**Hand-over after the customer visit: mini quadcopter with prop guards**

The customer is a consumer brand that sells low-priced toys and has them made under contract. It wants a palm-sized quadcopter for beginners and children who fly indoors, among furniture and people. It is a cheap product, so every piece and every minute of assembly counts. The brand plans 200,000 a year.

What they need:

- Footprint no more than 105 x 105 mm over the guards, height no more than 36 mm, mass no more than 35 g.
- Supply 3.7 V, about 7 W in normal flight, 0.13 hours of flight per charge.
- Lift of at least 1.4 times its own weight on a fresh battery.
- It holds its height with the sticks released.
- It works with the brand's four-channel 2.4 GHz handset, including that handset's emergency stop.
- The battery charges outside the craft on the brand's existing USB lead. The lead ends in two round pins of 1.0 mm, 2.5 mm apart, and stops at 4.2 V.
- A child changes the battery without tools and cannot connect it the wrong way round.
- A white light shows forward and a red one backward, so the pilot can tell which way it points.
- It will hit walls and fall 1 m onto hard floors, and should fly on afterwards.
- If a blade is blocked, its motor loses power within half a second.
- It must pass EN 71-1 and EN IEC 62115 for toys.

The handset, charging lead and spare propellers are separate goods. Processes and suppliers are open.

## Design

**What has to be lifted**

I start with mass, because everything else follows from it. I aim for 28 g. Adding up the volumes of the pieces and the weights of the bought parts gives nearer 34 g, so I calculate with 34. Each rotor then carries 34 / 4 = 8.5 g in hover, and 34 x 1.4 / 4 = 11.9 g for the lift reserve.

The energy is 7 W x 0.13 h = 0.91 Wh, or 0.91 / 3.7 = 246 mAh. A 260 mAh lithium polymer cell, 25 mm long, would cover that only if run flat. I take one of 350 mAh, 35 x 17 x 8 mm and about 8.7 g.

A fall from 1 m brings 0.034 x 9.81 x 1 = 0.33 J. That is little energy, but it may all arrive at one guard.

**Rotors and body share the square**

Large slow rotors need the least power. In a 105 mm square, four guards could be 52.5 mm across and touch. They would leave a circle of 52.5 x (√2 − 1) = 21.7 mm in the middle, too small for the cell lying flat, and the body would have to hang in the airflow. I take rings of 37.5 mm, with rotor axes 57.5 mm apart. A slim body then fits between them, 30 mm wide at its middle and narrower where the rings come close. Over the rings the craft measures 57.5 + 37.5 = 95 mm.

The propellers are 33 mm across. The rings widen toward their upper lip, and at blade height the tips have roughly 0.8 to 1 mm of air.

**Motors**

Brushless motors last longer, but each needs a three-phase driver. A brushed coreless motor that always turns one way needs one transistor. Gearing would add wheels and shafts at four places. I press each propeller straight onto a 6 x 15 mm coreless motor with 1.1 ohm and 60,000 rpm unloaded.

Its constant is 3.7 V / 6283 rad/s = 0.59 mN m per ampere. I estimate 35,000 rpm and 0.29 mN m in hover, and 12 g of lift at 42,000 rpm and 0.42 mN m. At 0.85 A the winding drops 0.94 V, and the remaining 2.76 V gives about 45,000 rpm, so 42,000 is within reach. Hover needs about 2.8 V at the motor, so the craft still flies on a tired cell, with less climb.

Diagonal pairs turn the same way, two clockwise and two anticlockwise, so the torques cancel and yaw comes from the difference.

**One frame instead of arms and clip-on guards**

Clip-on guards could be replaced singly, but they add four pieces and four sets of joints that a crash would try first. I mould hull, battery bay, arms, rings and motor tubes as one ABS frame. At this volume a mould pays. To keep it cheap it has two halves and no slides, so most undercuts become openings through which the other half reaches: windows in the arms, wells above the bay. Long walls lean 0.6 degrees and short ones 2. Hull and ring walls are 1.0 mm.

Each ring stands on three posts, and three spokes at 120 degrees tie them to the motor tube. The can is pressed into a waist of 5.92 mm, 0.08 under its diameter, and stands on three ledges. Slits free two fingers in the tube's lower half, whose pads also grip the can. The four tubes are the feet, and the motor's lead outlet stays 0.9 mm off the ground.

The sprue's foot stays on the hull floor, where its 2.3 mm pin locates the flight board in a 2.5 mm hole.

**A battery that a child can change**

A bare cell on a pigtail would be lightest, but a child would handle a soft pouch and pull on its wires. I put the cell in a welded ABS case that slides in from behind. Its head runs on under the hull, 2.6 mm outside the rotors' circles as seen from above. Its socket takes 1.0 mm pins at 2.5 mm pitch, so craft and charging lead use the same contacts. The header hangs from the flight board into a pocket of the frame, which takes the push and pull off the solder.

The case's lower edges are bevelled by 1.4 mm. Upside down, its square edges meet two blocks in the mouth of the bay. Back to front, the head is 23.4 mm wide and the bay 20.4.

A latch is moulded into the frame and rocks on one of the bay's straps. Its tooth is 0.7 mm high and 11.4 mm from the pivot; the pad's end is 6.2 mm away on the other side. With stiff arms, 0.7 x 6.2 / 11.4 = 0.4 mm of press frees it, and there is room for 1 mm. I expect about 3 N at the thumb, to be tested.

**Board, current and leads**

One FR4 board, 66 x 22.8 x 0.8 mm, carries controller, inertial sensor, barometer, radio, lights and motor switches. The barometer holds the height, under foam that keeps light and propeller wash off it.

A stalled motor would draw 3.7 / 1.1 = 3.4 A. Each motor has its own shunt, and the controller holds it to 2.04 A and cuts it after 0.3 s at that current. Below 2.04 x 1.1 = 2.2 V a blocked motor would stay under 2.04 A, so what counts as a jam falls with the throttle: 70% of the current that the motor's voltage drives through a standing coil, and never more than 2.04 A. At the full limit the coil takes 2.04² x 1.1 x 0.3 = 1.4 J, which warms 0.25 g of copper by about 14 K. All four at the limit draw 8.2 A; the battery contacts bear 9 A and the cell 21 A in bursts. The power switch carries only the electronics, since it is rated at 0.3 A.

Two 0.45 mm leads per motor run side by side in a 1.0 mm channel under the inner spoke, above a retaining tab, then through the arm root into the hull. They end in keyed plugs, so a motor can be changed without soldering.

The white light sits under the board, and a clear acrylic pipe turns it forward through the nose block. The red one shines through a window in the tail.

**Putting it together**

The light pipe goes into the nose block, and the block snaps into the hull from below. Each motor is pressed into its tube, plug and leads first. The board follows with two screws, then the four plugs from above, the canopy with two screws from below, and the propellers. The battery slides in last. For service, the battery comes out and the two lower screws open the craft.

**Check against the brief**

The key on the battery case and the change to the guard or propeller, both asked for below, are not yet in the model that follows; they, the sums on balance and strength, and the brand's answers on power and on its charging lead hold up its release.

- Footprint: met, 95 x 95 mm of the 105 x 105 allowed. Height: met, 31.8 mm of 36.
- Mass: 28 g aimed for, but about 34 g added up. That is close to the 35 g allowed, so it has to be weighed.
- Supply of 3.7 V: met, by a single 3.7 V cell.
- About 7 W: missed. I expect 2.3 A in hover, or 8.5 W. With the 260 mAh cell it would still be 2 A, or 7.4 W. Whether that will do is for the brand to say.
- Flight time: met on my estimates. With a 260 mAh cell the craft would weigh 31 g and hover on 2 A, and 0.26 / 2 = 0.13 h would run it flat, with no reserve. The 350 mAh cell and its longer case add some 3 g. Hover then takes about 2 x (34 / 31)^1.5 = 2.3 A, which uses 0.3 of the 0.35 Ah in 0.13 h. To be tested.
- Lift: 4 x 12 / 34 = 1.41 times the weight on my estimates. That is too close to call, and is to be tested on a thrust stand. It must be tested in flight too, since the longer pack moves the centre of mass back by about 2 mm and loads the rear rotors more. Each millimetre that it lies behind the rotors' middle costs about 1 / 28.75 = 3.5% of the lift in level flight, which is more than the margin. So the balance must be worked out, and if the lift falls short, weight has to move forward or a stronger motor go in.
- Height hold, handset and emergency stop: provided for, to be tested with the software.
- Charging pins: met, 1.0 mm at 2.5 mm, and the lead's 4.2 V is the full charge of this cell. Battery change without tools and only one way round: met in the craft by the shapes; latch force to be tested. On the charging lead it is missed: the socket's two holes are alike, and nothing on the case stops the pins from going in reversed. The protection board takes a reversed lead for an ordinary load, so the case must have a key that lets the lead's plug in one way only. If that plug is alike both ways round, it has to change too, which the brand must settle.
- Lights: provided for, brightness to be tested.
- Blocked blade: 0.3 s by design, at low throttle too. At 1.5 V, for example, a blocked motor draws 1.5 / 1.1 = 1.4 A, and 0.7 x 1.4 = 1.0 A already counts as a jam. To be tested.
- Falls and wall hits: not shown. The 0.33 J of a fall is over 200 times the 1.4 mJ that closes a tip gap (see below), so the strength of ring, posts and spokes must be worked out before the drop tests.
- EN 71-1 and EN IEC 62115: to be tested.
- Cost: not costed. Plug-in motors and a cased battery are where I spent more than the minimum.

The weak spot is the guard. I estimate that about 3.5 N between two posts closes the tip gap; 3.5 x 0.8 / 2 = 1.4 mJ is a bump at 0.3 m/s, so even a light knock lets a blade rub. A stiffer ring would cost mass that the lift and the 35 g limit cannot spare. The rub therefore stays open: either the ring is stiffened and the mass saved elsewhere, or the tip gap is widened with a propeller that still lifts enough. As drawn, only the current limit and cut-off protect the motor. A test must also show that a rubbing blade throws off no chips; if it does, blade or ring has to change.

design.py (build123d, millimetres) builds the pieces and their assembly, and ends with product, the parts list, where each made piece names the folder of its shop programs. Its other words: bodies: what moves as one, the first standing still; joins: how the copies of a body hold; joints: a tree, each at 0 in the pose drawn; after: joints that move first; holds_by: the pair that keeps a setting, or hand, or load; stops: copies that meet at the end of a range; cables: drawn only; order: each copy with the way it comes from, and how far; show: about six seconds of the product at work; comes_out: pulls right out; limbs: a latch, tab or flap that bends as part of its piece; yearly: how many are made in a year; spec: the ratings, loads, sizes and flows of such a product; drives: what moves each axis; balances: it walks, flies, swims or balances. Part 1 of 2:

FILE: design.py
"""Palm-sized quadcopter with four guard rings. The nose points to -x, the craft's left side is -y."""

import math
from bisect import bisect
from functools import cache

from build123d import *


WALL, RING_WALL = 1.0, 1.0  # the rings are no thinner than ABS fills
CANOPY_WALL, BLOCK_WALL, CASE_WALL, LID_WALL = 1.0, 1.1, 1.05, 0.95
DRAFT, SHORT_DRAFT = 0.6, 2
LEAN, SHORT_LEAN = math.tan(math.radians(DRAFT)), math.tan(math.radians(SHORT_DRAFT))
SEAT_PLAY, INSIDE_ROUND = 0.1, 0.3
UP = (Align.CENTER, Align.CENTER, Align.MIN)

# Rotors: side of the craft in x and y, turning sense from above, angle of the blades
ROTOR_OFFSET, ARM_ANGLE = 28.75, 60
ROTORS = {"front left": (-1, -1, "CW", 90), "front right": (-1, 1, "CCW", 84), "rear right": (1, 1, "CW", 90), "rear left": (1, -1, "CCW", 90)}

# Canopy rows: x, half width at the seam, shoulder y and z, ridge y and z, crown z, bulge of the flank, depth of the grooves
CANOPY = [
    (-36.0, 4.95, 4.75, 19.1, 4.2, 19.3, 19.4, 0.0, 0.0),
    (-29.5, 7.95, 7.5, 21.2, 5.0, 22.9, 23.2, 0.1, 0.0),
    (-22.0, 10.6, 10.0, 22.7, 5.4, 26.3, 26.8, 0.2, 0.0),
    (-14.5, 12.65, 12.0, 23.8, 5.7, 29.0, 29.7, 0.4, 0.0),
    (-8.0, 13.85, 13.2, 24.4, 5.8, 30.5, 31.4, 0.6, 0.0),
    (-4.0, 14.5, 13.6, 24.5, 5.8, 30.7, 31.8, 0.75, 0.0),
    (0.0, 15.0, 13.4, 24.4, 5.7, 30.0, 31.3, 0.7, 0.0),
    (4.0, 14.35, 12.1, 24.4, 5.2, 28.8, 30.0, 0.5, 0.05),
    (9.0, 12.0, 10.2, 24.3, 4.3, 27.3, 28.1, 0.35, 0.15),
    (16.0, 9.2, 7.9, 23.2, 3.2, 25.4, 25.9, 0.25, 0.2),
    (25.0, 6.8, 5.8, 21.8, 2.1, 23.2, 23.5, 0.15, 0.2),
    (38.5, 4.75, 3.65, 19.5, 1.4, 20.2, 20.3, 0.05, 0.2),
]
CREASE_W, STATIONS, END_DRAFT = 0.6, 38, 2
NOSE_X, NOSE_BULGE, TAIL_X = -35.3, 0.45, 37.8

# Hull
SEAM_Z, HULL_Z, HULL_TUCK = 17.3, 13.5, 0.1
FLOOR_Z = HULL_Z + WALL
GUIDE_XS, GUIDE_DEPTH, GUIDE_RISE = (-6, 0.5), 2.4, 1.2  # ribs that keep the canopy flush
LEAD_NOTCH_W, LEAD_NOTCH_Z = 3.4, 14.7  # a motor's plug passes through it
TAIL_WINDOW_W, TAIL_WINDOW_Z, TAIL_LIGHT_X, NOSE_LIGHT_X = 3.6, 15.5, 34.6, -21.7
SPRUE_X, SPRUE_D, SPRUE_DRAFT, SPRUE_SHOULDER_D = 8.6, 2.3, 1, 3.2  # the sprue's foot stays on the hull's floor, and locates the board

# Tapping screws 1.4 x 4 and their bosses
SCREW_D, SCREW_L, SCREW_HEAD_D, SCREW_HEAD_H, SCREW_POINT = 1.4, 4, 2.7, 1.15, 1.1
PILOT_D, CLEAR_D, BOSS_D = 1.1, 1.6, 3.0
CANOPY_SCREW_XS, PILOT_DEPTHS, CANOPY_BOSS_Z, CUP_BORE, CUP_RIM = (-32.3, 30), (4.1, 5.2), 16.0, 3.3, 0.6
CANOPY_SCREW_Z = CANOPY_BOSS_Z - WALL

# Belly: battery bay, and the cheeks ahead of it
BAY_FRONT, BAY_BACK, BAY_HALF, BELLY_Z = -17.7, 6.6, 10.2, 1.5
STRAPS = ((-5.0, -2.6), (3.4, BAY_BACK))  # they carry the battery, and the latch rocks on the first
BELLY_RIB_X, BELLY_RIB_H = -9.3, 0.4
MOUTH_LEAD_IN, EDGE_LEAD_IN = 0.8, 0.5  # on the bay's two walls; on its strap and roof
KEY, KEY_SET_BACK = 1.4, 1.0  # the pack's lower edges are bevelled; upside down it meets two square-ended blocks in the mouth
POCKET_Z = 8.0  # lower edge of the bulkhead, and of the pocket that holds the battery header against push and pull
CHEEK_X, CHEEK_KNEE_X, CHEEK_Z, CHEEK_YS, CHEEK_ROUND = -26.1, -24.2, 4.8, (6.6, 8.9, 9.8), 1.2
CHEEK_NOTCH_X, CHEEK_NOTCH_W, CHEEK_NOTCH_H = -23.0, 1.4, 2.1

LATCH_X, LATCH_PIVOT, LATCH_END, LATCH_W, LATCH_PRESS, LATCH_TURN = -15.2, sum(STRAPS[0]) / 2, 2.4, 6, 1.0, 6
TOOTH_H, TOOTH_LAND, TOOTH_RAMP, LATCH_PLAY = 0.7, 0.3, 1.3, 0.15

# Guard ring and its three posts; the first post meets the arm
RING_R, RING_TOP, RING_BOTTOM, RING_BORE_R = 18.75, 21.9, 18.7, 16.9
LIP_Z, LIP_BORE_R = 21.3, 18.1
POST_BORE_R, POST_WIDTHS, POST_FLARE, POST_BLEND, POST_CORNER = 16.2, (12.4, 7.0, 7.0), 0.35, 1.6, 0.5
SPOKE_STEP, SPOKE_Z, SPOKE_TOP, SPOKE_W, SPOKE_BLEND, SPOKE_EDGE = 120, 13.3, 15.6, 2.5, 1.0, 0.5

# Inner spoke: a channel for the motor leads, with two windows, a side notch and a retaining tab
ARM_W, CHANNEL_W, FIN_R, FIN_ROUND = 3.0, 1.0, 5.4, 1.2
ARM_SLOT_END, ARM_NOTCH, ARM_WINDOW, ARM_TAB, TAB_GAP = 6.4, (6.7, 8.3), (11.6, 14.8), (12.1, 14.3), 0.5

# Arm root; its ends are the distances from the rotor's axis at which its two walls stop short of the canopy
ROOT_W, ROOT_TOP, ROOT_DECK = 9.2, 20.5, 19.9
ROOT_ENDS = {-1: (20.8, 18.4), 1: (23.5, 21.55)}

# Motor tube
TUBE_TOP, TUBE_D, TUBE_TOP_D, TUBE_FOOT_D, TUBE_ROUND, TUBE_LEAD_IN = 16.7, 8.3, 8.1, 8.0, 0.5, 0.3
TUBE_BORE, TUBE_FOOT_BORE, WAIST_Z = 5.92, 6.2, 12.5  # the bore's waist is a press fit for a 6 mm coreless motor
LEDGE_ANGLES, LEDGE_W, LEDGE_H, LEDGE_RS = (88, 180, -88), 1.3, 1.3, (2.45, 3.1)  # three ledges that the motor stands on
SLIT_ANGLES, SLIT_W, SLIT_TOP, FOOT_NOTCH_W, FOOT_NOTCH_H, FOOT_NOTCH_TURN = (45, 131), 1.0, 8.6, 2.0, 0.7, 7
GRIP_PAD_R, GRIP_PAD_W, GRIP_PAD_ZS = 2.9, 0.9, (2.6, 4.2)  # a ramped pad on each finger, which the can springs outward
CHANNEL_TOP = TUBE_TOP - WALL

# Coreless motor 6 x 15 with a 0.8 mm shaft, measured from its front face
MOTOR_D, MOTOR_L, COLLAR_D, COLLAR_H, SHAFT_D, SHAFT_OUT = 6, 15, 1.8, 0.8, 0.8, 5
CAN_WALL, SLEEVE_BORE, SLEEVE_END, BUSH_L, BUSH_BORE = 0.3, 1.4, -11.4, 1.5, 0.84
MAGNET_D, MAGNET_TOP, COIL_D, COIL_BORE, COIL_TOP, COIL_END = 4.3, -1.4, 5.1, 4.6, -0.9, -12.4
DISC_H, COMMUTATOR_D, COMMUTATOR_END, CAP_H, BRUSH = 0.6, 1.4, -13.8, 0.9, (2.4, 0.3, 1.1)
OUTLET = (1.0, 2.5, 1.4, 0.8)  # on the rear cap, it turns both leads sideways, clear of the ground: from, to, width, height
MOTOR_SEAT_Z = TUBE_TOP - MOTOR_L

# Propeller, measured from the hub's underside. Its blades are as thin as nylon fills, which is thinner than PP does
HUB_Z, HUB_H, HUB_D, HUB_FOOT_D, HUB_FOOT_H, HUB_ROUND, VENT_D = 17.8, 5.9, 3.75, 3.3, 1.4, 1.3, 0.4
HUB_BORE, HUB_GRIP_D, HUB_LEAD_IN = 0.85, 0.72, 0.2  # three flats in the bore are crushed by the 0.8 mm shaft
HUB_BORE_DEPTH = TUBE_TOP + SHAFT_OUT - HUB_Z  # the hub stops on the shaft's end
BLADE_Z, BLADE_R, BLADE_CORNER = 3.0, 16.5, 2.1
BLADE_CAMBER, BLADE_NOSE, BLADE_TAIL = 0.05, 0.5, 0.25  # share of the chord; thickness of the leading and the trailing edge
# Blade rows: radius, half chord, angle, thickness
BLADE = [(0.3, 1.55, 38, 1.0), (3.7, 2.15, 27, 0.85), (7.1, 2.65, 18.5, 0.75), (10.5, 2.95, 13.5, 0.7), (13.9, 3.1, 10.5, 0.7), (17.3, 3.15, 9, 0.7)]

# Nose block with its lens boss
BLOCK_X, BLOCK_BACK, BLOCK_W, BLOCK_Z, BLOCK_CORNER, BLOCK_BEVEL = -24.8, BAY_FRONT - SEAT_PLAY, 12.6, 1.0, 1.8, 0.85
PANEL_W, PANEL_Z, PANEL_CORNER, PANEL_SINK = 10.4, 1.6, 1.2, 0.25
LENS_Z, LENS_D, LENS_H, LENS_BORE, LENS_CONE = 5.6, 4.6, 0.7, 2.0, 3.2
HOOK_XS, HOOK_BARB, HOOK_H, HOOK_PLAY = (-21.6, -19.4), 0.5, 1.4, 0.1
BLOCK_PEG_YS, BLOCK_PEG_H, FLANK_RIB_L = (2.2, 4.2), 1.5, 1.2  # two rigid pegs in the hull's floor and two ribs on the bulkhead locate the block
PIPE_W, PIPE_TOP, PIPE_PRESS, PIPE_RIB_ZS = 2.2, 16.0, 0.04, (8, 11)  # the light pipe turns the nose light forward through the lens boss
BLOCK_INSIDE = BLOCK_X + PANEL_SINK + BLOCK_WALL

# Battery pack: its head closes the belly's outline
PACK_Z, PACK_TOP, PACK_HALF, PACK_FRONT = BELLY_Z + WALL, 13.3, 10.0, BAY_FRONT + WALL + SEAT_PLAY
HEAD_X, HEAD_SIDE = BAY_BACK + 0.3, ((19.6, 11.7), (24.2, 10.1), (28.9, 8.4))
PACK_FLOOR, PACK_RIM, NOSE_LEAD_IN = PACK_Z + CASE_WALL, PACK_TOP - LID_WALL, 0.6
GRIP_XS, GRIP_W, GRIP_H = (21, 23, 25), 9, 0.3
SLOT_RIB_REACH, STOP_RIB_Y, STOP_RIB_H, SPIGOT_H, SPIGOT_HALF = 1.3, 7.0, 6.5, 0.8, 3.8
RIDGE_W, RIDGE_H = 0.5, 0.3  # energy director round the lid, drawn as moulded; the ultrasonic weld melts it into the tray's rim
GUARD_X, GUARD_T, GUARD_W, GUARD_H, GUARD_CHIP = -13.6, 0.8, 17.4, 7.7, (1.0, 3.0, 2.0)  # protection board
GUARD_Z = PACK_FLOOR + TOOTH_H + SEAT_PLAY  # it stands on the roof of the latch's notch
PAD_W, PAD_H, PAD_T, PAD_SLOT = 15.2, 7.6, 1.5, (2.8, 1.0)  # foam at both ends of the cell
# The cell has 0.75 above it to swell into, 0.4 at each side, and a pad at each end
CELL_L, CELL_W, CELL_H, CELL_ROUND, TAPE = 35, 17, 8, 1.5, 0.05
CELL_X, CELL_Z = GUARD_X + GUARD_T + PAD_T, PACK_FLOOR + TAPE
CELL_TAB_Y, CELL_TAB_W, CELL_TAB_T, CELL_TAB_L = 5.0, 2.0, 0.2, PAD_T + GUARD_T + 0.4
# Battery connector of 2.5 mm pitch: its pointed pins find their funnels from 0.8 off centre
PLUG_W, PLUG_H, PIN_PITCH, PIN_D, PIN_POINT, PIN_REACH, FUNNEL_D = 5.6, 4, 2.5, 1.0, 0.3, 2.8, 2.0
PLUG_Z = PACK_RIM - SEAT_PLAY - PLUG_H / 2
HEADER_T = 2.6
HEADER_X = BAY_FRONT - SEAT_PLAY - HEADER_T / 2

# Flight board and what it carries
BOARD_Z, BOARD_T, BOARD_CORNER = 17.0, 0.8, 1.0
BOARD_TOP = BOARD_Z + BOARD_T
BOARD_SIDE = ((-30, 5.5), (-22, 8.8), (-13, 11.4), (5, 11.4), (12.5, 8.6), (21, 4.2), (36, 3.4))
BOARD_SCREWS, BOARD_RESTS, REST_D = ((-24.6, 0), (19.5, 0)), ((-0.5, 9), (-0.5, -9)), 1.6
AERIAL_PAD, BAROMETER = (2.4, -4.1), (-0.6, 7.0)
FOAM_W, FOAM_CORNER, FOAM_WINDOW, FOAM_COLLAR_H, FOAM_CAP_H = 4.5, 0.5, (2.9, 2.5), 1.5, 2
AERIAL_HOLE, SWITCH_HOLE, PIN_HOLE, BOSS_HOLE = 0.6, 0.8, 1.3, 3.5
SWITCH_X, SWITCH_SIZE, SWITCH_PITCH, SWITCH_PIN_D, KNOB_W, KNOB_OUT, KNOB_TRAVEL = -27.8, (3, 7, 3.5), 2.0, 0.5, 1.4, 4, 2

# Motor leads, and their JST ACH connectors of 1.2 mm pitch, whose plugs are pressed in from above
LEAD_D, LEAD_BEND, LEAD_RISE, LEAD_SLOT_W, SLACK_Z = 0.45, 1.45, 2.7, 2.2, 20.4
MOTOR_SOCKETS = {-1: (-10.4, 7.0), 1: (9.0, 5.9)}
SOCKET_XS, SOCKET_W, SOCKET_H, SOCKET_WALL, SOCKET_FLOOR, SOCKET_PITCH = (-2.0, 2.3), 4.2, 1.4, 0.6, 0.2, 1.2
BLADE_CONTACT, PLUG_EAR, PLUG_GRIP = (0.9, 0.15, 0.8), (1.0, 0.3), 0.03


def steps(first, last, count):
    return [first + (last - first) * k / (count - 1) for k in range(count)]


def canopy_row(x):
    """The canopy's row at x, on curves that pass through the given rows and never overshoot them."""
    k = min(max(bisect([row[0] for row in CANOPY], x) - 1, 0), len(CANOPY) - 2)
    h = CANOPY[k + 1][0] - CANOPY[k][0]
    t = (x - CANOPY[k][0]) / h

    def rate(j, i):
        return (CANOPY[j + 1][i] - CANOPY[j][i]) / (CANOPY[j + 1][0] - CANOPY[j][0])

    def slope(j, i):
        p, q = rate(max(j - 1, 0), i), rate(min(j, len(CANOPY) - 2), i)
        return 2 * p * q / (p + q) if p * q > 0 else 0

    return [(1 - t) ** 2 * ((1 + 2 * t) * CANOPY[k][i] + t * h * slope(k, i)) + t * t * ((3 - 2 * t) * CANOPY[k + 1][i] + (t - 1) * h * slope(k + 1, i))
            for i in range(1, len(CANOPY[0]))]


def half_width(x, inset=0.0):
    """Half the width of the seam at x, or of a line that runs inset inside it."""
    return canopy_row(x)[0] - inset * math.hypot(1, canopy_row(x + 0.5)[0] - canopy_row(x - 0.5)[0])


def both_sides(half):
    """A closed outline from its corners on the +y side."""
    return [*half, *[(x, -y) for x, y in reversed(half)]]


def outline(corners, plane):
    """A polygon, drawn anticlockwise."""
    if sum(a[0] * b[1] - b[0] * a[1] for a, b in zip(corners, [*corners[1:], corners[0]])) < 0:
        corners = corners[::-1]
    with BuildSketch(plane) as sketch:
        with BuildLine():
            Polyline(*corners, close=True)
        make_face()
    return sketch.sketch


def level(z):
    return Plane.XY.offset(z)


def span(x0, x1, y0, y1, z):
    """A level rectangle."""
    with BuildSketch(level(z)) as sketch:
        with Locations(((x0 + x1) / 2, (y0 + y1) / 2)):
            Rectangle(abs(x1 - x0), abs(y1 - y0))
    return sketch.sketch


def discs(spots, d, z):
    with BuildSketch(level(z)) as sketch:
        with Locations(*spots):
            Circle(d / 2)
    return sketch.sketch


def bevel_along_x(x0, x1, y, z, size):
    """The two wedges that bevel the lower edges at +y and -y."""
    corners = [(y - size - 1, z - 1), (y + 1, z - 1), (y + 1, z + size + 1)]
    with BuildPart() as wedges:
        for side in (1, -1):
            extrude(outline([(side * u, v) for u, v in corners], Plane.YZ.offset(x0)), x1 - x0, (1, 0, 0))
    return wedges.part


def bevel_along_y(x, z, run, rise, half):
    """The wedge that bevels the edge at x and z, by run along x and by rise along z."""
    with BuildPart() as wedge:
        extrude(outline([(x + 1.2 * run, z - 0.2 * rise), (x - 0.2 * run, z + 1.2 * rise), (x - 0.2 * run, z - 0.2 * rise)], Plane.XZ), half, both=True)
    return wedge.part


def hull_plan(z, inset=0.0):
    """The outline that hull and canopy share."""
    side = [(x, half_width(x, inset)) for x in steps(NOSE_X + inset, TAIL_X - inset, STATIONS)]
    other = [(x, -y) for x, y in side]
    with BuildSketch(level(z)) as sketch:
        with BuildLine():
            Spline(*side)
            Line(side[-1], other[-1])
            Spline(*other)
            ThreePointArc(side[0], (NOSE_X - NOSE_BULGE + inset, 0), other[0])
        make_face()
    return sketch.sketch


# ---------------------------------------------------------------- canopy

def canopy_net(x):
    """Half a section in y and z: foot, cheek, shoulder, flank, ridge, crown. Cheek, flank and crown are the curves' handles."""
    w, shoulder_y, shoulder_z, ridge_y, ridge_z, top, bulge, _ = canopy_row(x)
    shoulder, ridge = Vector(shoulder_y, shoulder_z), Vector(ridge_y, ridge_z)
    fall = (shoulder - ridge).normalized()
    cheek = Vector(w - 0.2 * (w - shoulder_y), SEAM_Z + 0.6 * (shoulder_z - SEAM_Z))
    flank = (shoulder + ridge) / 2 + Vector(-fall.Y, fall.X) * 2 * bulge
    return [Vector(w, SEAM_Z), cheek, shoulder, flank, ridge, Vector(0, 2 * top - ridge_z)]


def mirrored_section(x, curves, crown):
    """A section across x from the curves of its +y side, from the foot up, and the crown's handle."""
    def flip(p):
        return Vector(-p.X, p.Y)

    around = [*curves, (curves[-1][-1], crown, flip(curves[-1][-1])), *[[flip(p) for p in reversed(curve)] for curve in reversed(curves)], (flip(curves[0][0]), curves[0][0])]
    return Face(Wire([Edge.make_bezier(*[(x, p.X, p.Y) for p in curve]) for curve in around]))


def skin_section(x):
    """Shoulder and ridge are narrow strips: creases at the front, grooves along the tail."""
    foot, cheek, shoulder, flank, ridge, crown = canopy_net(x)
    reach, sink = min(CREASE_W / 2, (shoulder - ridge).length / 4), Vector(0, -2 * canopy_row(x)[-1])
    a, b, c, d = (p + (q - p).normalized() * reach for p, q in ((shoulder, cheek), (shoulder, flank), (ridge, flank), (ridge, crown)))
    return mirrored_section(x, [(foot, cheek, a), (a, shoulder + sink, b), (b, flank, c), (c, ridge + sink, d)], crown - Vector(0, d.Y - ridge.Y))


def room_section(x):
    """The same net one wall further in, open below the seam."""
    net, ahead, behind = canopy_net(x), canopy_net(x - 0.5), canopy_net(x + 0.5)
    legs = [(q - p).normalized() for p, q in zip(net, net[1:])]
    normals = [Vector(leg.Y, -leg.X) for leg in legs]
    normals = [normals[0], *normals, Vector(-normals[-1].X, normals[-1].Y)]
    inner = []
    for p, before, after, n, m in zip(net, ahead, behind, normals, normals[1:]):
        slope = (n + m).normalized().dot(after - before)
        inner.append(p - (n + m) / (1 + n.dot(m)) * CANOPY_WALL * math.hypot(1, slope))
    inner[0] = Vector(half_width(x, CANOPY_WALL) + 0.03, SEAM_Z - 0.5)
    inner[4] = Vector(0.85 * inner[4].X, inner[4].Y + 0.15 * (inner[5].Y - inner[4].Y))
    inner[3] = (inner[2] + inner[4]) / 2 + 0.8 * (net[3] - (net[2] + net[4]) / 2)
    return mirrored_section(x, [inner[0:3], inner[2:5]], inner[5])


def canopy_ends(inset):
    """The blank that gives the bowed nose and the square tail."""
    nose_half = half_width(NOSE_X)
    radius = (nose_half ** 2 + NOSE_BULGE ** 2) / (2 * NOSE_BULGE) - inset
    lean = math.tan(math.radians(END_DRAFT))
    with BuildPart() as blank:
        with Locations((NOSE_X - NOSE_BULGE + inset + radius, 0, SEAM_Z - 1)):
            Cone(radius + lean, radius - 19 * lean, 20, rotation=(0, 0, 0), align=UP)
        extrude(span(-10, TAIL_X - inset + lean, -20, 20, SEAM_Z - 1), 20, taper=END_DRAFT)
    return blank.part


@cache
def canopy_skin():
    with BuildPart() as skin:
        loft([skin_section(x) for x in steps(CANOPY[0][0], CANOPY[-1][0], STATIONS)], clean=False)
        add(canopy_ends(0), clean=False, mode=Mode.INTERSECT)
    return skin.part


@cache
def canopy_bosses():
    with BuildPart() as bosses:
        for x, depth in zip(CANOPY_SCREW_XS, PILOT_DEPTHS):
            with Locations((x, 0, CANOPY_BOSS_Z)):
                Cone(BOSS_D / 2, BOSS_D / 2 + 10 * LEAN, 10, align=UP)
                Cylinder(PILOT_D / 2, depth, align=UP, mode=Mode.SUBTRACT)
                Cone(SCREW_D / 2, PILOT_D / 2, 0.3, align=UP, mode=Mode.SUBTRACT)
    return bosses.part


@cache
def canopy_room():
    with BuildPart() as room:
        loft([room_section(x) for x in steps(NOSE_X, TAIL_X, STATIONS)])
        add(canopy_ends(CANOPY_WALL), mode=Mode.INTERSECT)
    return room.part


@cache
def make_canopy():
    with BuildPart() as hollow:
        add(canopy_room())
        add(canopy_bosses(), mode=Mode.SUBTRACT)
    with BuildPart() as stubs:
        add(canopy_bosses())
        split(bisect_by=level(SEAM_Z), keep=Keep.BOTTOM)
    with BuildPart() as canopy:
        add(canopy_skin())
        add(hollow.part, mode=Mode.SUBTRACT)
        add(stubs.part)
    return canopy.part


# ---------------------------------------------------------------- frame
# A pod is drawn about its rotor's axis, with +x along the arm toward the hull and +y on the side of the fore-and-aft spoke.

def pod_point(sx, sy, x, y, z, way=False):
    """A pod's point, or direction, in the craft."""
    c, s = math.cos(math.radians(ARM_ANGLE)), math.sin(math.radians(ARM_ANGLE))
    offset = 0 if way else ROTOR_OFFSET
    return [sx * (offset - x * c + y * s), sy * (offset - x * s - y * c), z]


def in_four_corners(front, rear):
    """Copies of a front and a rear pod's solid at all four rotors."""
    left = [Location((-ROTOR_OFFSET, -ROTOR_OFFSET, 0), (0, 0, ARM_ANGLE)) * solid for solid in (front, rear)]
    left[1] = left[1].mirror(Plane.YZ)
    return [*left, *(solid.mirror(Plane.XZ) for solid in left)]


def ring_flare(wall, lip):
    """The ring's inner or outer surface, closed to the axis."""
    with BuildSketch(Plane.XZ) as sketch:
        with BuildLine():
            post = Line((POST_BORE_R + wall, SPOKE_Z), (RING_BORE_R + wall, RING_BOTTOM))
            TangentArc(post @ 1, lip[0], tangent=post % 1)
            Polyline(*lip, (0, RING_TOP), (0, SPOKE_Z), post @ 0)
        make_face()
    return sketch.sketch


@cache
def ring_bore():
    with BuildPart() as bore:
        revolve(ring_flare(0, [(LIP_BORE_R, RING_TOP)]), Axis.Z, 360)
    return bore.part.rotate(Axis.Z, SPOKE_STEP / 2)


@cache
def ring_blank():
    """Band and posts, before the bore is taken out."""
    with BuildPart() as keep:
        with Locations((0, 0, RING_BOTTOM)):
            Cylinder(RING_R + 1, 5, align=UP)
        for k, width in enumerate(POST_WIDTHS):
            neck = width / 2 + POST_FLARE
            half = [(width / 2, SPOKE_Z), (neck, RING_BOTTOM), (neck + 2, RING_BOTTOM), (neck + 2, RING_BOTTOM + 1)]
            with BuildSketch(Plane.YZ.rotated((0, 0, SPOKE_STEP * k)).offset(12)) as post:
                Polygon(*half, *[(-y, z) for y, z in reversed(half)], align=None)
                fillet([v for v in post.vertices() if math.isclose(abs(v.X), neck)], POST_BLEND)
                fillet(post.vertices().group_by(Axis.Y)[0], POST_CORNER)
            extrude(amount=RING_R - 12.5)
    with BuildPart() as flare:
        revolve(ring_flare(RING_WALL, [(RING_R, LIP_Z), (RING_R - (RING_TOP - LIP_Z) * SHORT_LEAN, RING_TOP)]), Axis.Z)
    with BuildPart() as blank:
        add(flare.part, rotation=(0, 0, SPOKE_STEP / 2))
        add(keep.part, mode=Mode.INTERSECT)
    return blank.part


def root_end(sx, y):
    """Where the arm root's deck stops, at y across the arm."""
    far, near = ROOT_ENDS[sx]
    return (far + near) / 2 + (near - far) * y / ROOT_W


@cache
def root_relief(sx):
    """The room above an arm root: over its walls, over its sunk deck, and between its end and the canopy."""
    half, inside = ROOT_W / 2 + 0.3, ROOT_W / 2 - WALL
    with BuildPart() as relief:
        extrude(span(15, 27, -half, half, ROOT_TOP), RING_TOP - ROOT_TOP)
        extrude(span(15, 27, -inside, inside, ROOT_DECK), RING_TOP - ROOT_DECK)
        with Locations(Location((0, 0, ROOT_DECK), (0, 0, 180))):
            Cone(RING_R + (LIP_Z - ROOT_DECK) * LEAN, RING_R - (RING_TOP - LIP_Z) * LEAN, RING_TOP - ROOT_DECK, align=UP, mode=Mode.SUBTRACT)
        gap = outline([(root_end(sx, -half), -half), (28, -half), (28, half), (root_end(sx, half), half)], level(RING_TOP))
        extrude(gap, RING_TOP - SEAM_Z, (0, 0, -1), taper=DRAFT)
    return relief.part


def lead_notch(sx):
    """Where the motor leads cross the hull's wall."""
    half = LEAD_NOTCH_W / 2
    with BuildPart() as notch:
        gap = outline([(root_end(sx, y) + run, y) for y, run in ((-half, 0.1), (-half, 2.5), (half, 2.5), (half, 0.1))], level(LEAD_NOTCH_Z))
        extrude(gap, SEAM_Z - LEAD_NOTCH_Z + 0.5, (0, 0, 1))
    return notch.part


@cache
def lead_channel():
    """The groove between the fins, and the channel under the inner spoke."""
    half = CHANNEL_W / 2 + (CHANNEL_TOP - SPOKE_Z) * LEAN
    low = CHANNEL_W / 2 + CHANNEL_TOP * LEAN
    with BuildPart() as channel:
        extrude(span(TUBE_FOOT_D / 2 - 0.1, FIN_R + 1, -low, low, 0), CHANNEL_TOP, taper=DRAFT)
        extrude(span(FIN_R, RING_BORE_R + RING_WALL, -half, half, SPOKE_Z), CHANNEL_TOP - SPOKE_Z, taper=DRAFT)
    return channel.part


@cache
def tab_window():
    """The window through which the tab under the channel is formed."""
    half = CHANNEL_W / 2
    with BuildPart() as window:
        extrude(span(*ARM_WINDOW, -half - 0.15, half + 0.15, CHANNEL_TOP), WALL + 1)
        extrude(span(*ARM_TAB, TAB_GAP - half, half + 0.15, SPOKE_Z + WALL), CHANNEL_TOP - SPOKE_Z - WALL)
    return window.part


@cache
def motor_seat():
    """The bore from its waist up, and a shallow groove down to each ledge."""
    grow = MOTOR_L * LEAN
    mouth = TUBE_BORE / 2 + (TUBE_TOP - TUBE_LEAD_IN - WAIST_Z) * LEAN
    with BuildPart() as seat:
        side = [(0, WAIST_Z), (TUBE_BORE / 2, WAIST_Z), (mouth, TUBE_TOP - TUBE_LEAD_IN), (mouth + TUBE_LEAD_IN, TUBE_TOP), (0, TUBE_TOP)]
        revolve(outline(side, Plane.XZ), Axis.Z)
        half = LEDGE_W / 2 + grow + 0.05
        for angle in LEDGE_ANGLES:
            extrude(span(LEDGE_RS[0] - 0.5, LEDGE_RS[1] + grow, -half, half, TUBE_TOP).rotate(Axis.Z, angle), -MOTOR_L, taper=DRAFT)
    return seat.part


@cache
def outer_spoke():
    start, end = TUBE_TOP_D / 2 - 0.2, POST_BORE_R + RING_WALL / 2
    with BuildPart() as spoke:
        with BuildSketch(Plane.XZ) as side:
            low, high = SPOKE_Z - SPOKE_BLEND - 0.1, TUBE_TOP - 0.2
            Polygon((start - 0.5, low), (start, low), (start, SPOKE_Z), (end, SPOKE_Z), (end + 0.25, SPOKE_TOP), (start, SPOKE_TOP), (start, high), (start - 0.5, high), align=None)
            fillet([v for v in side.vertices() if math.isclose(v.X, start) and math.isclose(v.Y, SPOKE_Z)], SPOKE_BLEND)
            fillet([v for v in side.vertices() if math.isclose(v.X, start) and math.isclose(v.Y, SPOKE_TOP)], SPOKE_BLEND - 0.2)
        extrude(amount=SPOKE_W, both=True)
    with BuildPart() as rounded:
        with BuildSketch(Plane.YZ) as section:
            half = [(SPOKE_W / 2 - abs(z - SPOKE_Z) * SHORT_LEAN, z) for z in (SPOKE_Z - 2, SPOKE_Z, SPOKE_TOP)]
            Polygon(*half, *[(-y, z) for y, z in reversed(half)], align=None)
            fillet(section.vertices().group_by(Axis.Y)[-1], SPOKE_EDGE)
            with Locations((0, SPOKE_Z)):
                Rectangle(SPOKE_W - 2.5 * SPOKE_EDGE, TUBE_TOP - SPOKE_Z, align=(Align.CENTER, Align.MIN))
        extrude(amount=RING_R)
        add(spoke.part, mode=Mode.INTERSECT)
    return rounded.part


@cache
def spider():
    """Motor tube, fins and three spokes."""
    half, reach = ARM_W / 2, POST_BORE_R + 0.6
    with BuildPart() as fins:
        extrude(span(2, FIN_R, -half, half, SPOKE_Z), -SPOKE_Z, taper=DRAFT)
        fillet(fins.edges().group_by(Axis.Z)[0].sort_by(Axis.X)[-1], FIN_ROUND)
    with BuildPart() as part:
        with BuildSketch(Plane.XZ) as tube:
            Polygon((0, 0), (TUBE_FOOT_D / 2, 0), (TUBE_D / 2, SPOKE_Z), (TUBE_TOP_D / 2, TUBE_TOP), (0, TUBE_TOP), align=None)
            fillet(tube.vertices().group_by(Axis.Y)[0].sort_by(Axis.X)[-1], TUBE_ROUND)
        revolve(axis=Axis.Z)
        for k in (1, -1):
            add(outer_spoke(), rotation=(0, 0, k * SPOKE_STEP))
        extrude(span(2, reach, -half, half, SPOKE_Z), TUBE_TOP - SPOKE_Z, taper=DRAFT)
        add(fins.part)
        # bore and ledges
        bore = [(0, 0), (TUBE_FOOT_BORE / 2, 0), (TUBE_BORE / 2 + (WAIST_Z - SLIT_TOP) * LEAN, SLIT_TOP), (TUBE_BORE / 2, WAIST_Z), (0, WAIST_Z)]
        revolve(outline(bore, Plane.XZ), Axis.Z, mode=Mode.SUBTRACT)
        add(motor_seat(), mode=Mode.SUBTRACT)
        for angle in LEDGE_ANGLES:
            extrude(span(LEDGE_RS[0], LEDGE_RS[1] + 0.2, -LEDGE_W / 2, LEDGE_W / 2, MOTOR_SEAT_Z).rotate(Axis.Z, angle), -LEDGE_H, taper=SHORT_DRAFT)
        crest, ramp = GRIP_PAD_ZS
        pad = [(GRIP_PAD_R, MOTOR_SEAT_Z), (GRIP_PAD_R + (crest - MOTOR_SEAT_Z) * LEAN, crest), (LEDGE_RS[1] + 0.15, ramp), (LEDGE_RS[1] + 0.15, MOTOR_SEAT_Z)]
        for side in (1, -1):
            extrude(outline(pad, Plane.XZ).rotate(Axis.Z, side * sum(SLIT_ANGLES) / 2), GRIP_PAD_W / 2, both=True)
        # four slits make two sprung fingers; the leads leave through a fifth notch, between the fins
        slit = SLIT_W / 2 + SLIT_TOP * LEAN
        for side in (1, -1):
            for angle, turn in zip(SLIT_ANGLES, (FOOT_NOTCH_TURN, -FOOT_NOTCH_TURN)):
                extrude(span(2, FIN_R, -slit, slit, 0).rotate(Axis.Z, side * angle), SLIT_TOP, taper=DRAFT, mode=Mode.SUBTRACT)
                extrude(span(2, FIN_R, -FOOT_NOTCH_W / 2, FOOT_NOTCH_W / 2, 0).rotate(Axis.Z, side * (angle + turn)), FOOT_NOTCH_H, taper=SHORT_DRAFT, mode=Mode.SUBTRACT)
        groove = CHANNEL_W / 2 + CHANNEL_TOP * LEAN
        extrude(span(1.5, FIN_R + 1, -groove, groove, 0), MOTOR_SEAT_Z + LEAD_D, taper=DRAFT, mode=Mode.SUBTRACT)
    return part.part


@cache
def pod(sx):
    half, slot = ROOT_W / 2, CHANNEL_W / 2
    with BuildPart() as root:
        extrude(span(15.2, 26, -half, half, LIP_Z), HULL_Z - LIP_Z, taper=DRAFT)
        extrude(span(14, 27, WALL - half, half - WALL, SPOKE_Z), ROOT_DECK - WALL - SPOKE_Z, taper=DRAFT, mode=Mode.SUBTRACT)
        add(root_relief(sx), mode=Mode.SUBTRACT)
    with BuildPart() as part:
        add(ring_blank())
        add(root.part)
        add(ring_bore(), mode=Mode.SUBTRACT)
        add(spider())
        add(lead_channel(), mode=Mode.SUBTRACT)
        extrude(span(*ARM_TAB, TAB_GAP - slot, slot + 0.2, SPOKE_Z), WALL)
        add(tab_window(), mode=Mode.SUBTRACT)
        extrude(span(2, ARM_SLOT_END, -slot, slot, CHANNEL_TOP), WALL, mode=Mode.SUBTRACT)
        extrude(span(*ARM_NOTCH, -0.1, ARM_W, TUBE_TOP), SPOKE_Z - TUBE_TOP, taper=DRAFT, mode=Mode.SUBTRACT)
    return part.part


@cache
def strap_wells():
    """The room above the bay's two straps, open through the hull's floor; the rear one flares into the bay's mouth."""
    depth = SEAM_Z - PACK_Z
    grow = depth * LEAN
    half, (x0, x1), (x2, x3) = BAY_HALF + grow, *STRAPS
    mouth = [(x2 - grow, half), (x3 - MOUTH_LEAD_IN, half), (x3 + grow, half + MOUTH_LEAD_IN + grow)]
    with BuildPart() as wells:
        extrude(span(x0 - grow, x1 + grow, -half, half, SEAM_Z), -depth, taper=DRAFT)
        loft([outline(both_sides(mouth), level(SEAM_Z)), outline(both_sides([(x2, BAY_HALF), (x3 - MOUTH_LEAD_IN, BAY_HALF), (x3, BAY_HALF + MOUTH_LEAD_IN)]), level(PACK_Z))], ruled=True)
    return wells.part


def strap_lead_in():
    return bevel_along_y(BAY_BACK, PACK_Z, -EDGE_LEAD_IN, -EDGE_LEAD_IN, BAY_HALF)


@cache
def latch_well():
    """The room above the latch, open through the hull's floor."""
    half = LATCH_W / 2 + 0.3
    with BuildPart() as well:
        extrude(span(LATCH_X - 0.3, STRAPS[1][0] + 0.3, -half, half, SEAM_Z), -SEAM_Z, taper=DRAFT)
    return well.part


def latch():
    """Tooth and arm ahead of the first strap's middle, thumb pad behind it."""
    crest = PACK_Z + TOOTH_H
    side = [(LATCH_X, BELLY_Z), (LATCH_PIVOT, BELLY_Z), (LATCH_END, BELLY_Z - LATCH_PRESS), (LATCH_END, PACK_Z - LATCH_PRESS), (LATCH_PIVOT, PACK_Z),
            (LATCH_X + TOOTH_LAND + TOOTH_RAMP, PACK_Z), (LATCH_X + TOOTH_LAND, crest), (LATCH_X, crest)]
    with BuildPart() as lever:
        extrude(outline(side, Plane.XZ), LATCH_W / 2, both=True)
    return lever.part


@cache
def header_well():
    """The way down for the battery header and its pins, and the way up for the light pipe."""
    grow = (SEAM_Z - POCKET_Z) * LEAN
    length, half = HEADER_T / 2 + SEAT_PLAY / 2 + grow, PLUG_W / 2 + SEAT_PLAY / 2 + grow
    pins, pipe = (PIN_PITCH + PIN_D) / 2 + 0.15 + grow, PIPE_W / 2 + 0.15 + grow
    with BuildPart() as well:
        extrude(span(HEADER_X - length, HEADER_X + length, -half, half, SEAM_Z), POCKET_Z - SEAM_Z, taper=DRAFT)
        extrude(span(HEADER_X, LATCH_X, -pins, pins, SEAM_Z), PLUG_Z - PIN_D - SEAM_Z, taper=DRAFT)
        extrude(span(NOSE_LIGHT_X - pipe, HEADER_X, -pipe, pipe, SEAM_Z), POCKET_Z - SEAM_Z, taper=DRAFT)
    return well.part


def tail_window():
    with BuildPart() as window:
        extrude(span(TAIL_X - 2 * WALL, TAIL_X + 0.15, -TAIL_WINDOW_W / 2, TAIL_WINDOW_W / 2, SEAM_Z), TAIL_WINDOW_Z - SEAM_Z, taper=SHORT_DRAFT)
    return window.part


@cache
def cheeks():
    (_, tip, side), stop, grow = CHEEK_YS, BAY_FRONT + WALL / 2, (HULL_Z - CHEEK_Z) * LEAN
    with BuildPart() as part:
        extrude(outline(both_sides([(CHEEK_X, tip), (CHEEK_KNEE_X, side), (stop, side)]), level(HULL_Z)), HULL_Z - CHEEK_Z, (0, 0, -1), taper=DRAFT)
        with BuildSketch(Plane.XZ) as profile:
            with Locations((CHEEK_X + grow / 2, CHEEK_Z)):
                Rectangle(-CHEEK_X, SEAM_Z, align=(Align.MIN, Align.MIN))
            fillet(profile.vertices().group_by(Axis.Y)[0].sort_by(Axis.X)[0], CHEEK_ROUND)
            with Locations((CHEEK_NOTCH_X, CHEEK_Z)):
                SlotOverall(2 * CHEEK_NOTCH_H, CHEEK_NOTCH_W, rotation=90, mode=Mode.SUBTRACT)
        extrude(amount=BAY_HALF, both=True, mode=Mode.INTERSECT)
    return part.part


@cache
def belly():
    """The bay's walls, straps and bulkhead, the header's pocket and the cheeks, hanging from the hull's floor."""
    grow, drop, stop = (HULL_Z - PACK_Z) * LEAN, WALL * LEAN, BAY_FRONT + WALL
    outside, (gap, tip, side) = BAY_HALF + WALL + 2 * grow, CHEEK_YS
    with BuildPart() as part:
        extrude(span(BAY_FRONT - grow, BAY_BACK + grow, -outside, outside, HULL_Z), BELLY_Z - HULL_Z, taper=DRAFT)
        for x in (BELLY_RIB_X, BAY_BACK - WALL / 2):
            extrude(span(x - WALL / 2 - grow, x + WALL / 2 + grow, -outside - BELLY_RIB_H, outside + BELLY_RIB_H, HULL_Z), BELLY_Z - HULL_Z, taper=DRAFT)
        add(cheeks())
        for x0, x1 in ((stop, STRAPS[0][0]), (STRAPS[0][1], STRAPS[1][0])):
            extrude(span(x0 - drop, x1 + drop, -BAY_HALF - grow, BAY_HALF + grow, BELLY_Z), HULL_Z - BELLY_Z, taper=DRAFT, mode=Mode.SUBTRACT)
        room = both_sides([(CHEEK_X - 1, gap + grow), (CHEEK_X + WALL + grow, gap + grow), (CHEEK_X + WALL + grow, tip - WALL / 2), (CHEEK_KNEE_X + 0.2, side - WALL), (stop + 1, side - WALL)])
        extrude(outline(room, level(BELLY_Z)), HULL_Z - BELLY_Z, (0, 0, 1), taper=DRAFT, mode=Mode.SUBTRACT)
        # bulkhead, pocket, and the ribs that flank the nose block
        pocket, flank = PLUG_W / 2 + WALL + 2 * SEAT_PLAY, BLOCK_W / 2 + SEAT_PLAY / 2
        walls = [span(BAY_FRONT, stop, -side + WALL / 2, side - WALL / 2, HULL_Z), span(HEADER_X - HEADER_T / 2 - WALL - 2 * SEAT_PLAY, stop, -pocket, pocket, HULL_Z),
                 *[span(BAY_FRONT - FLANK_RIB_L, stop, way * flank, way * (flank + WALL + SEAT_PLAY), HULL_Z) for way in (1, -1)]]
        for wall in walls:
            extrude(wall, POCKET_Z - HULL_Z, taper=DRAFT)
    return part.part


@cache
def make_frame():
    cups = [(x, 0) for x in CANOPY_SCREW_XS]
    hook_y = BLOCK_W / 2
    with BuildPart() as room:
        loft([hull_plan(FLOOR_Z, WALL + HULL_TUCK), hull_plan(SEAM_Z, WALL)], ruled=True)
        fillet(room.edges().group_by(Axis.Z)[0], INSIDE_ROUND)
    with BuildPart() as frame:
        loft([hull_plan(HULL_Z, HULL_TUCK), hull_plan(SEAM_Z)], ruled=True)
        add(in_four_corners(pod(-1), pod(1)))
        add(room.part, mode=Mode.SUBTRACT)
        add([*in_four_corners(lead_notch(-1), lead_notch(1)), tail_window(), latch_well()], mode=Mode.SUBTRACT)
        add(belly())
        add([strap_wells(), header_well()], mode=Mode.SUBTRACT)
        # lead-ins, key blocks and latch of the battery bay
        add(strap_lead_in(), mode=Mode.SUBTRACT)
        for x, _ in STRAPS:
            add(bevel_along_y(x, HULL_Z, -2 * EDGE_LEAD_IN, EDGE_LEAD_IN, BAY_HALF), mode=Mode.SUBTRACT)
        block = [(PACK_HALF - KEY + 0.3, PACK_Z), (BAY_HALF + 0.2, PACK_Z), (BAY_HALF + 0.2, PACK_Z + KEY + 0.1)]
        for side in (1, -1):
            extrude(outline([(side * y, z) for y, z in block], Plane.YZ.offset(STRAPS[1][0] + SEAT_PLAY)), BAY_BACK - KEY_SET_BACK - STRAPS[1][0] - SEAT_PLAY, (1, 0, 0))
        extrude(span(LATCH_X, LATCH_END, -LATCH_W / 2, LATCH_W / 2, BELLY_Z), WALL, mode=Mode.SUBTRACT)
        add(latch())
        # cups that take the canopy's bosses and sink the screw heads
        extrude(discs(cups, CUP_BORE + 2 * WALL, FLOOR_Z), CANOPY_BOSS_Z + CUP_RIM - FLOOR_Z, taper=DRAFT)
        extrude(discs(cups, CUP_BORE, HULL_Z), CANOPY_SCREW_Z - HULL_Z, taper=SHORT_DRAFT, mode=Mode.SUBTRACT)
        extrude(discs(cups, CUP_BORE, CANOPY_BOSS_Z), CUP_RIM, mode=Mode.SUBTRACT)
        extrude(discs(cups, CLEAR_D, CANOPY_SCREW_Z), WALL, mode=Mode.SUBTRACT)
        # the board stands on two screw bosses, two rests and the shoulder of the sprue's foot
        extrude(discs(BOARD_SCREWS, BOSS_D, FLOOR_Z), BOARD_Z - FLOOR_Z, taper=DRAFT)
        extrude(discs(BOARD_SCREWS, PILOT_D, HULL_Z), BOARD_Z - HULL_Z, mode=Mode.SUBTRACT)
        extrude(discs(BOARD_RESTS, REST_D, FLOOR_Z), BOARD_Z - FLOOR_Z, taper=DRAFT)
        extrude(discs([(SPRUE_X, 0)], SPRUE_SHOULDER_D, FLOOR_Z), BOARD_Z - FLOOR_Z, taper=SHORT_DRAFT)
        extrude(discs([(SPRUE_X, 0)], SPRUE_D, BOARD_Z), RING_TOP - BOARD_Z, taper=SPRUE_DRAFT)
        # guide ribs
        for x in GUIDE_XS:
            for side in (1, -1):
                w = half_width(x)
                rib = [(w - GUIDE_DEPTH, FLOOR_Z), (w - WALL / 2, FLOOR_Z), (w - WALL / 2, SEAM_Z), (w - CANOPY_WALL - 0.2, SEAM_Z), (w - CANOPY_WALL - 0.5, SEAM_Z + GUIDE_RISE), (w - GUIDE_DEPTH + 0.1, SEAM_Z + GUIDE_RISE)]
                extrude(outline([(side * y, z) for y, z in rib], Plane.YZ.offset(x)), WALL / 2, both=True)
        # openings in the floor: switch, the nose block's hooks and pegs
        across, length = SWITCH_SIZE[0] / 2 + 0.2, SWITCH_SIZE[1] / 2 + 0.2
        extrude(span(SWITCH_X - across, SWITCH_X + across, -length, length, HULL_Z), WALL, mode=Mode.SUBTRACT)
        play = SEAT_PLAY / 2
        for side in (1, -1):
            extrude(span(HOOK_XS[0] - HOOK_PLAY, HOOK_XS[1] + HOOK_PLAY, side * (hook_y - BLOCK_WALL - HOOK_BARB - 0.1), side * (hook_y + play), HULL_Z), WALL, mode=Mode.SUBTRACT)
            extrude(span(BLOCK_INSIDE - BLOCK_WALL - play, BLOCK_INSIDE + play, side * (BLOCK_PEG_YS[0] - play), side * (BLOCK_PEG_YS[1] + play), HULL_Z), WALL, mode=Mode.SUBTRACT)
    return frame.part


# ---------------------------------------------------------------- nose block

def block_section(x, inset, top):
    """A U across x, with rounded lower corners."""
    with BuildSketch(Plane.YZ.offset(x)) as sketch:
        with Locations((0, BLOCK_Z + inset)):
            Rectangle(BLOCK_W - 2 * inset, top - BLOCK_Z - inset, align=(Align.CENTER, Align.MIN))
        fillet(sketch.vertices().group_by(Axis.Y)[0], BLOCK_CORNER - inset)
    return sketch.sketch


def block_room():
    with BuildPart() as room:
        extrude(block_section(BLOCK_BACK, BLOCK_WALL, SEAM_Z), BLOCK_INSIDE - BLOCK_BACK, taper=DRAFT)
        fillet(room.edges().group_by(Axis.X)[0], INSIDE_ROUND)
    return room.part

@cache
def make_nose_block():
    half, catch, face = BLOCK_W / 2 - 0.03, FLOOR_Z + HOOK_PLAY, BLOCK_X + PANEL_SINK
    with BuildPart() as block:
        extrude(block_section(BLOCK_BACK, 0, SEAM_Z), BLOCK_X - BLOCK_BACK, taper=DRAFT)
        plan = both_sides([(BLOCK_X, BLOCK_W / 2 - BLOCK_BEVEL), (BLOCK_X + 2 * BLOCK_BEVEL, BLOCK_W / 2 + BLOCK_BEVEL), (BLOCK_BACK, BLOCK_W / 2 + BLOCK_BEVEL)])
        extrude(outline(plan, Plane.XY), HULL_Z, (0, 0, 1), mode=Mode.INTERSECT)
        hook = [(half - BLOCK_WALL - 0.2, HULL_Z), (half - 0.02, HULL_Z), (half - 0.02, catch), (half + HOOK_BARB, catch), (half + HOOK_BARB, catch + 0.3), (half - 0.2, catch + HOOK_H), (half - BLOCK_WALL - 0.2, catch + HOOK_H)]
        for side in (1, -1):
            extrude(outline([(side * y, z) for y, z in hook], Plane.YZ.offset(HOOK_XS[0])), HOOK_XS[1] - HOOK_XS[0], (1, 0, 0))
        add(block_room(), mode=Mode.SUBTRACT)
        with BuildSketch(Plane.YZ.offset(BLOCK_X)) as panel:
            with Locations((0, PANEL_Z)):
                Rectangle(PANEL_W, SEAM_Z, align=(Align.CENTER, Align.MIN))
            fillet(panel.vertices().group_by(Axis.Y)[0], PANEL_CORNER)
        extrude(amount=PANEL_SINK, mode=Mode.SUBTRACT)
        # pegs, and the ribs that keep the light pipe upright
        (y0, y1), (z0, z1), rib = BLOCK_PEG_YS, PIPE_RIB_ZS, PIPE_W / 2 + SEAT_PLAY / 2
        peg = [(y0, HULL_Z), (y1, HULL_Z), (y1, FLOOR_Z), (y1 - 0.4, HULL_Z + BLOCK_PEG_H), (y0 + 0.4, HULL_Z + BLOCK_PEG_H), (y0, FLOOR_Z)]
        for side in (1, -1):
            extrude(outline([(side * y, z) for y, z in peg], Plane.YZ.offset(face)), BLOCK_WALL, (1, 0, 0))
            extrude(outline([(side * y, z) for y, z in ((rib, z0), (rib + BLOCK_WALL, z0), (rib + BLOCK_WALL, z1), (rib, z1))], Plane.YZ.offset(BLOCK_INSIDE)), NOSE_LIGHT_X - BLOCK_INSIDE, (1, 0, 0), taper=SHORT_DRAFT)
        with Locations(Plane((face, 0, LENS_Z), z_dir=(-1, 0, 0))):
            Cone(LENS_D / 2, LENS_D / 2 - 0.15, LENS_H, align=UP)
            Cone(LENS_BORE / 2, LENS_CONE / 2, LENS_H, align=UP, mode=Mode.SUBTRACT)
            Cylinder(LENS_BORE / 2, 4 * BLOCK_WALL, mode=Mode.SUBTRACT)
    return block.part


@cache
def make_light_pipe():
    """An upright bar under the nose light, a mirror face at 45 degrees, and a spigot whose end is the lens."""
    half = PIPE_W / 2
    side = [(NOSE_LIGHT_X + half, PIPE_TOP), (NOSE_LIGHT_X - half, PIPE_TOP), (NOSE_LIGHT_X - half, LENS_Z + half + 0.3), (BLOCK_INSIDE, LENS_Z + half + 0.3),
            (BLOCK_INSIDE, LENS_Z - half - 0.3), (NOSE_LIGHT_X - half - 0.3, LENS_Z - half - 0.3), (NOSE_LIGHT_X + half, LENS_Z + half)]
    with BuildPart() as pipe:
        with Locations(Plane((BLOCK_INSIDE, 0, LENS_Z), z_dir=(-1, 0, 0))):
            Cylinder((LENS_BORE + PIPE_PRESS) / 2, BLOCK_WALL + 0.2, align=UP)
        chamfer(pipe.edges().group_by(Axis.X)[0], 0.3)
        extrude(outline(side, Plane.XZ), half, both=True)
    return pipe.part


# ---------------------------------------------------------------- propellers

def blade_section(radius, half, angle, thickness):
    """A cambered aerofoil with a round leading edge, which lies at -y and is the higher, and a fine trailing edge."""
    slope, camber = math.tan(math.radians(angle)), BLADE_CAMBER * 2 * half

    def at(y, lift):
        return y, BLADE_Z - y * slope + lift

    nose = BLADE_NOSE / 2 - half
    with BuildSketch(Plane.YZ.offset(radius)) as sketch:
        with BuildLine():
            for face in (1, -1):
                belly = (4 * camber + face * (2 * thickness - (BLADE_NOSE + BLADE_TAIL) / 4)) / 3
                Bezier(at(nose, face * BLADE_NOSE / 2), at(-half / 2, belly), at(half / 2, belly), at(half, face * BLADE_TAIL / 2))
            ThreePointArc(at(nose, BLADE_NOSE / 2), at(0.02 - half, 0), at(nose, -BLADE_NOSE / 2))
            Line(at(half, BLADE_TAIL / 2), at(half, -BLADE_TAIL / 2))
        make_face()
    return sketch.sketch


@cache
def make_propeller_cw():
    with BuildPart() as blade:
        loft([blade_section(*row) for row in BLADE])
        with BuildSketch() as plan:
            Circle(BLADE_R)
            Rectangle(BLADE_R, 2 * BLADE[-1][1] + 0.3, align=(Align.MIN, Align.CENTER), mode=Mode.INTERSECT)
            fillet(plan.vertices().filter_by(lambda v: v.X > 1 and abs(v.Y) > 1), BLADE_CORNER)
        extrude(amount=HUB_H, mode=Mode.INTERSECT)
    with BuildPart() as propeller:
        with BuildSketch(Plane.YZ) as hub:
            Polygon((0, 0), (HUB_FOOT_D / 2, 0), (HUB_D / 2, HUB_FOOT_H), (HUB_D / 2, HUB_H), (0, HUB_H), align=None)
            fillet(hub.vertices().group_by(Axis.Y)[-1].sort_by(Axis.X)[-1], HUB_ROUND)
        revolve(axis=Axis.Z)
        with PolarLocations(0, 2):
            add(blade.part)
        with BuildSketch():
            Circle(HUB_BORE / 2)
            RegularPolygon(HUB_GRIP_D / 2, 3, major_radius=False, mode=Mode.INTERSECT)
        extrude(amount=HUB_BORE_DEPTH, mode=Mode.SUBTRACT)
        Cone(HUB_GRIP_D / 2 + HUB_LEAD_IN, HUB_GRIP_D / 2 - HUB_LEAD_IN / 4, 1.25 * HUB_LEAD_IN, align=UP, mode=Mode.SUBTRACT)
        Cylinder(VENT_D / 2, HUB_H, align=UP, mode=Mode.SUBTRACT)
    return propeller.part


@cache
def make_propeller_ccw():
    with BuildPart() as propeller:
        add(make_propeller_cw())
        mirror(about=Plane.XZ, mode=Mode.REPLACE)
    return propeller.part


# ---------------------------------------------------------------- battery pack

def pack_plan(z, inset=0.0):
    """The case's outline: a plain box with a wider, tapering head."""
    (x0, y0), (x1, y1), (x2, y2) = HEAD_SIDE
    flank = [(x0 - 0.2 * inset, y0 - inset), (x1, y1 - 1.07 * inset), (x2 - inset, y2 - 0.74 * inset)]
    box = [(HEAD_X + inset, y0 - inset), (HEAD_X + inset, PACK_HALF - inset), (PACK_FRONT + inset, PACK_HALF - inset)]
    with BuildSketch(level(z)) as sketch:
        with BuildLine():
            for side in (1, -1):
                ThreePointArc(*[(x, side * y) for x, y in flank])
            Polyline(*both_sides([flank[0], *box]))
            Line(flank[-1], (flank[-1][0], -flank[-1][1]))
        make_face()
    return sketch.sketch


@cache
def tray_room():
    tuck = (PACK_RIM - PACK_Z) * LEAN
    with BuildPart() as room:
        loft([pack_plan(PACK_FLOOR, CASE_WALL + tuck), pack_plan(PACK_RIM, CASE_WALL)], ruled=True)
        fillet(room.edges().group_by(Axis.Z)[0], INSIDE_ROUND)
        add(bevel_along_x(PACK_FRONT, HEAD_X + CASE_WALL, PACK_HALF, PACK_Z, KEY + CASE_WALL * math.sqrt(2)), mode=Mode.SUBTRACT)
    return room.part


def socket_notch():
    half = PLUG_W / 2 + SEAT_PLAY
    with BuildPart() as notch:
        extrude(span(PACK_FRONT - 1, PACK_FRONT + CASE_WALL + 1, -half, half, PACK_RIM), -PLUG_H - 2 * SEAT_PLAY, taper=DRAFT)
    return notch.part


@cache
def make_battery_tray():
    tuck, notch = (PACK_RIM - PACK_Z) * LEAN, LATCH_W / 2 + 0.4
    rib_x, wall_x = GUARD_X + GUARD_T + SEAT_PLAY, CELL_X + CELL_L + PAD_T
    with BuildPart() as tray:
        loft([pack_plan(PACK_Z, tuck), pack_plan(PACK_RIM)], ruled=True)
        add(bevel_along_y(PACK_FRONT, PACK_Z, NOSE_LEAD_IN, NOSE_LEAD_IN, PACK_HALF), mode=Mode.SUBTRACT)
        add([tray_room(), socket_notch()], mode=Mode.SUBTRACT)
        # the square notch for the latch's tooth, under a roof
        extrude(span(PACK_FRONT + CASE_WALL / 2, GUARD_X + GUARD_T - SEAT_PLAY / 2, -notch - CASE_WALL, notch + CASE_WALL, PACK_FLOOR), GUARD_Z - PACK_FLOOR)
        extrude(span(LATCH_X - LATCH_PLAY, LATCH_X + TOOTH_LAND + TOOTH_RAMP + LATCH_PLAY, -notch, notch, PACK_Z), TOOTH_H + SEAT_PLAY, mode=Mode.SUBTRACT)
        # ribs on both faces of the protection board take the push and the pull of the pins off the cell's tabs
        for side in (1, -1):
            extrude(span(PACK_FRONT + CASE_WALL / 2, GUARD_X - SEAT_PLAY, side * (STOP_RIB_Y - CASE_WALL / 2 - tuck), side * (STOP_RIB_Y + CASE_WALL / 2 + tuck), PACK_FLOOR), STOP_RIB_H, taper=DRAFT)
            extrude(span(rib_x, rib_x + CASE_WALL + tuck, side * (PACK_HALF - CASE_WALL - SLOT_RIB_REACH), side * (PACK_HALF - CASE_WALL / 2), PACK_FLOOR), PACK_RIM - PACK_FLOOR, taper=DRAFT)
        add(bevel_along_x(PACK_FRONT - 1, HEAD_X - SEAT_PLAY, PACK_HALF, PACK_Z, KEY), mode=Mode.SUBTRACT)
        # a cross wall behind the rear pad keeps the cell's corners out of the tapering head
        reach = HEAD_SIDE[1][1] - CASE_WALL - 0.15
        extrude(span(wall_x, wall_x + CASE_WALL + tuck, -reach, reach, PACK_FLOOR), STOP_RIB_H, taper=DRAFT)
        for x in GRIP_XS:
            extrude(span(x - CASE_WALL / 2, x + CASE_WALL / 2, -GRIP_W / 2, GRIP_W / 2, PACK_Z), -GRIP_H, taper=20)
    return tray.part


@cache
def make_battery_lid():
    play, middle = CASE_WALL + SEAT_PLAY, CASE_WALL / 2
    with BuildPart() as ridge:
        for way, mode in ((-1, Mode.ADD), (1, Mode.SUBTRACT)):
            loft([pack_plan(PACK_RIM, middle + way * RIDGE_W / 2), pack_plan(PACK_RIM - RIDGE_H, middle + way * 0.03)], ruled=True, mode=mode)
        add(socket_notch(), mode=Mode.SUBTRACT)
    with BuildPart() as lid:
        extrude(pack_plan(PACK_RIM), LID_WALL)
        add(ridge.part)
        # spigots inside the tray's two ends locate it for welding
        for side in (1, -1):
            extrude(span(PACK_FRONT + play, PACK_FRONT + play + CASE_WALL, side * SPIGOT_HALF, side * (PACK_HALF - play), PACK_RIM), -SPIGOT_H, taper=5)
        end_x, end_y = HEAD_SIDE[-1]
        extrude(span(end_x - play - CASE_WALL, end_x - play, play - end_y - 0.2, end_y - play + 0.2, PACK_RIM), -SPIGOT_H, taper=5)
    return lid.part


def make_cell():
    with BuildPart() as cell:
        with Locations((CELL_X + CELL_L / 2, 0, CELL_Z)):
            Box(CELL_L, CELL_W, CELL_H, align=UP)
        fillet(cell.edges().filter_by(Axis.X), CELL_ROUND)
    return cell.part


def make_cell_tab():
    with BuildPart() as tab:
        Box(CELL_TAB_L, CELL_TAB_W, CELL_TAB_T, align=(Align.MAX, Align.CENTER, Align.CENTER))
    return tab.part


def make_cell_pad():
    with BuildPart() as pad:
        with BuildSketch():
            RectangleRounded(PAD_H, PAD_W, FOAM_CORNER)
            with Locations((0, CELL_TAB_Y), (0, -CELL_TAB_Y)):
                SlotOverall(*PAD_SLOT, rotation=90, mode=Mode.SUBTRACT)
        extrude(amount=PAD_T)
    return pad.part


def make_protection_board():
    with BuildPart() as board:
        extrude(span(GUARD_X, GUARD_X + GUARD_T, -GUARD_W / 2, GUARD_W / 2, GUARD_Z), GUARD_H)
        with Locations(*[(GUARD_X, side * (STOP_RIB_Y - GUARD_CHIP[1] / 2 - 1), GUARD_Z + 0.3) for side in (1, -1)]):
            Box(*GUARD_CHIP, align=(Align.MAX, Align.CENTER, Align.MIN))
        with Locations(*[(GUARD_X + GUARD_T / 2, y, CELL_Z + CELL_H / 2) for y in (CELL_TAB_Y, -CELL_TAB_Y)]):
            Box(GUARD_T, CELL_TAB_W + SEAT_PLAY, CELL_TAB_T + SEAT_PLAY, mode=Mode.SUBTRACT)
    return board.part
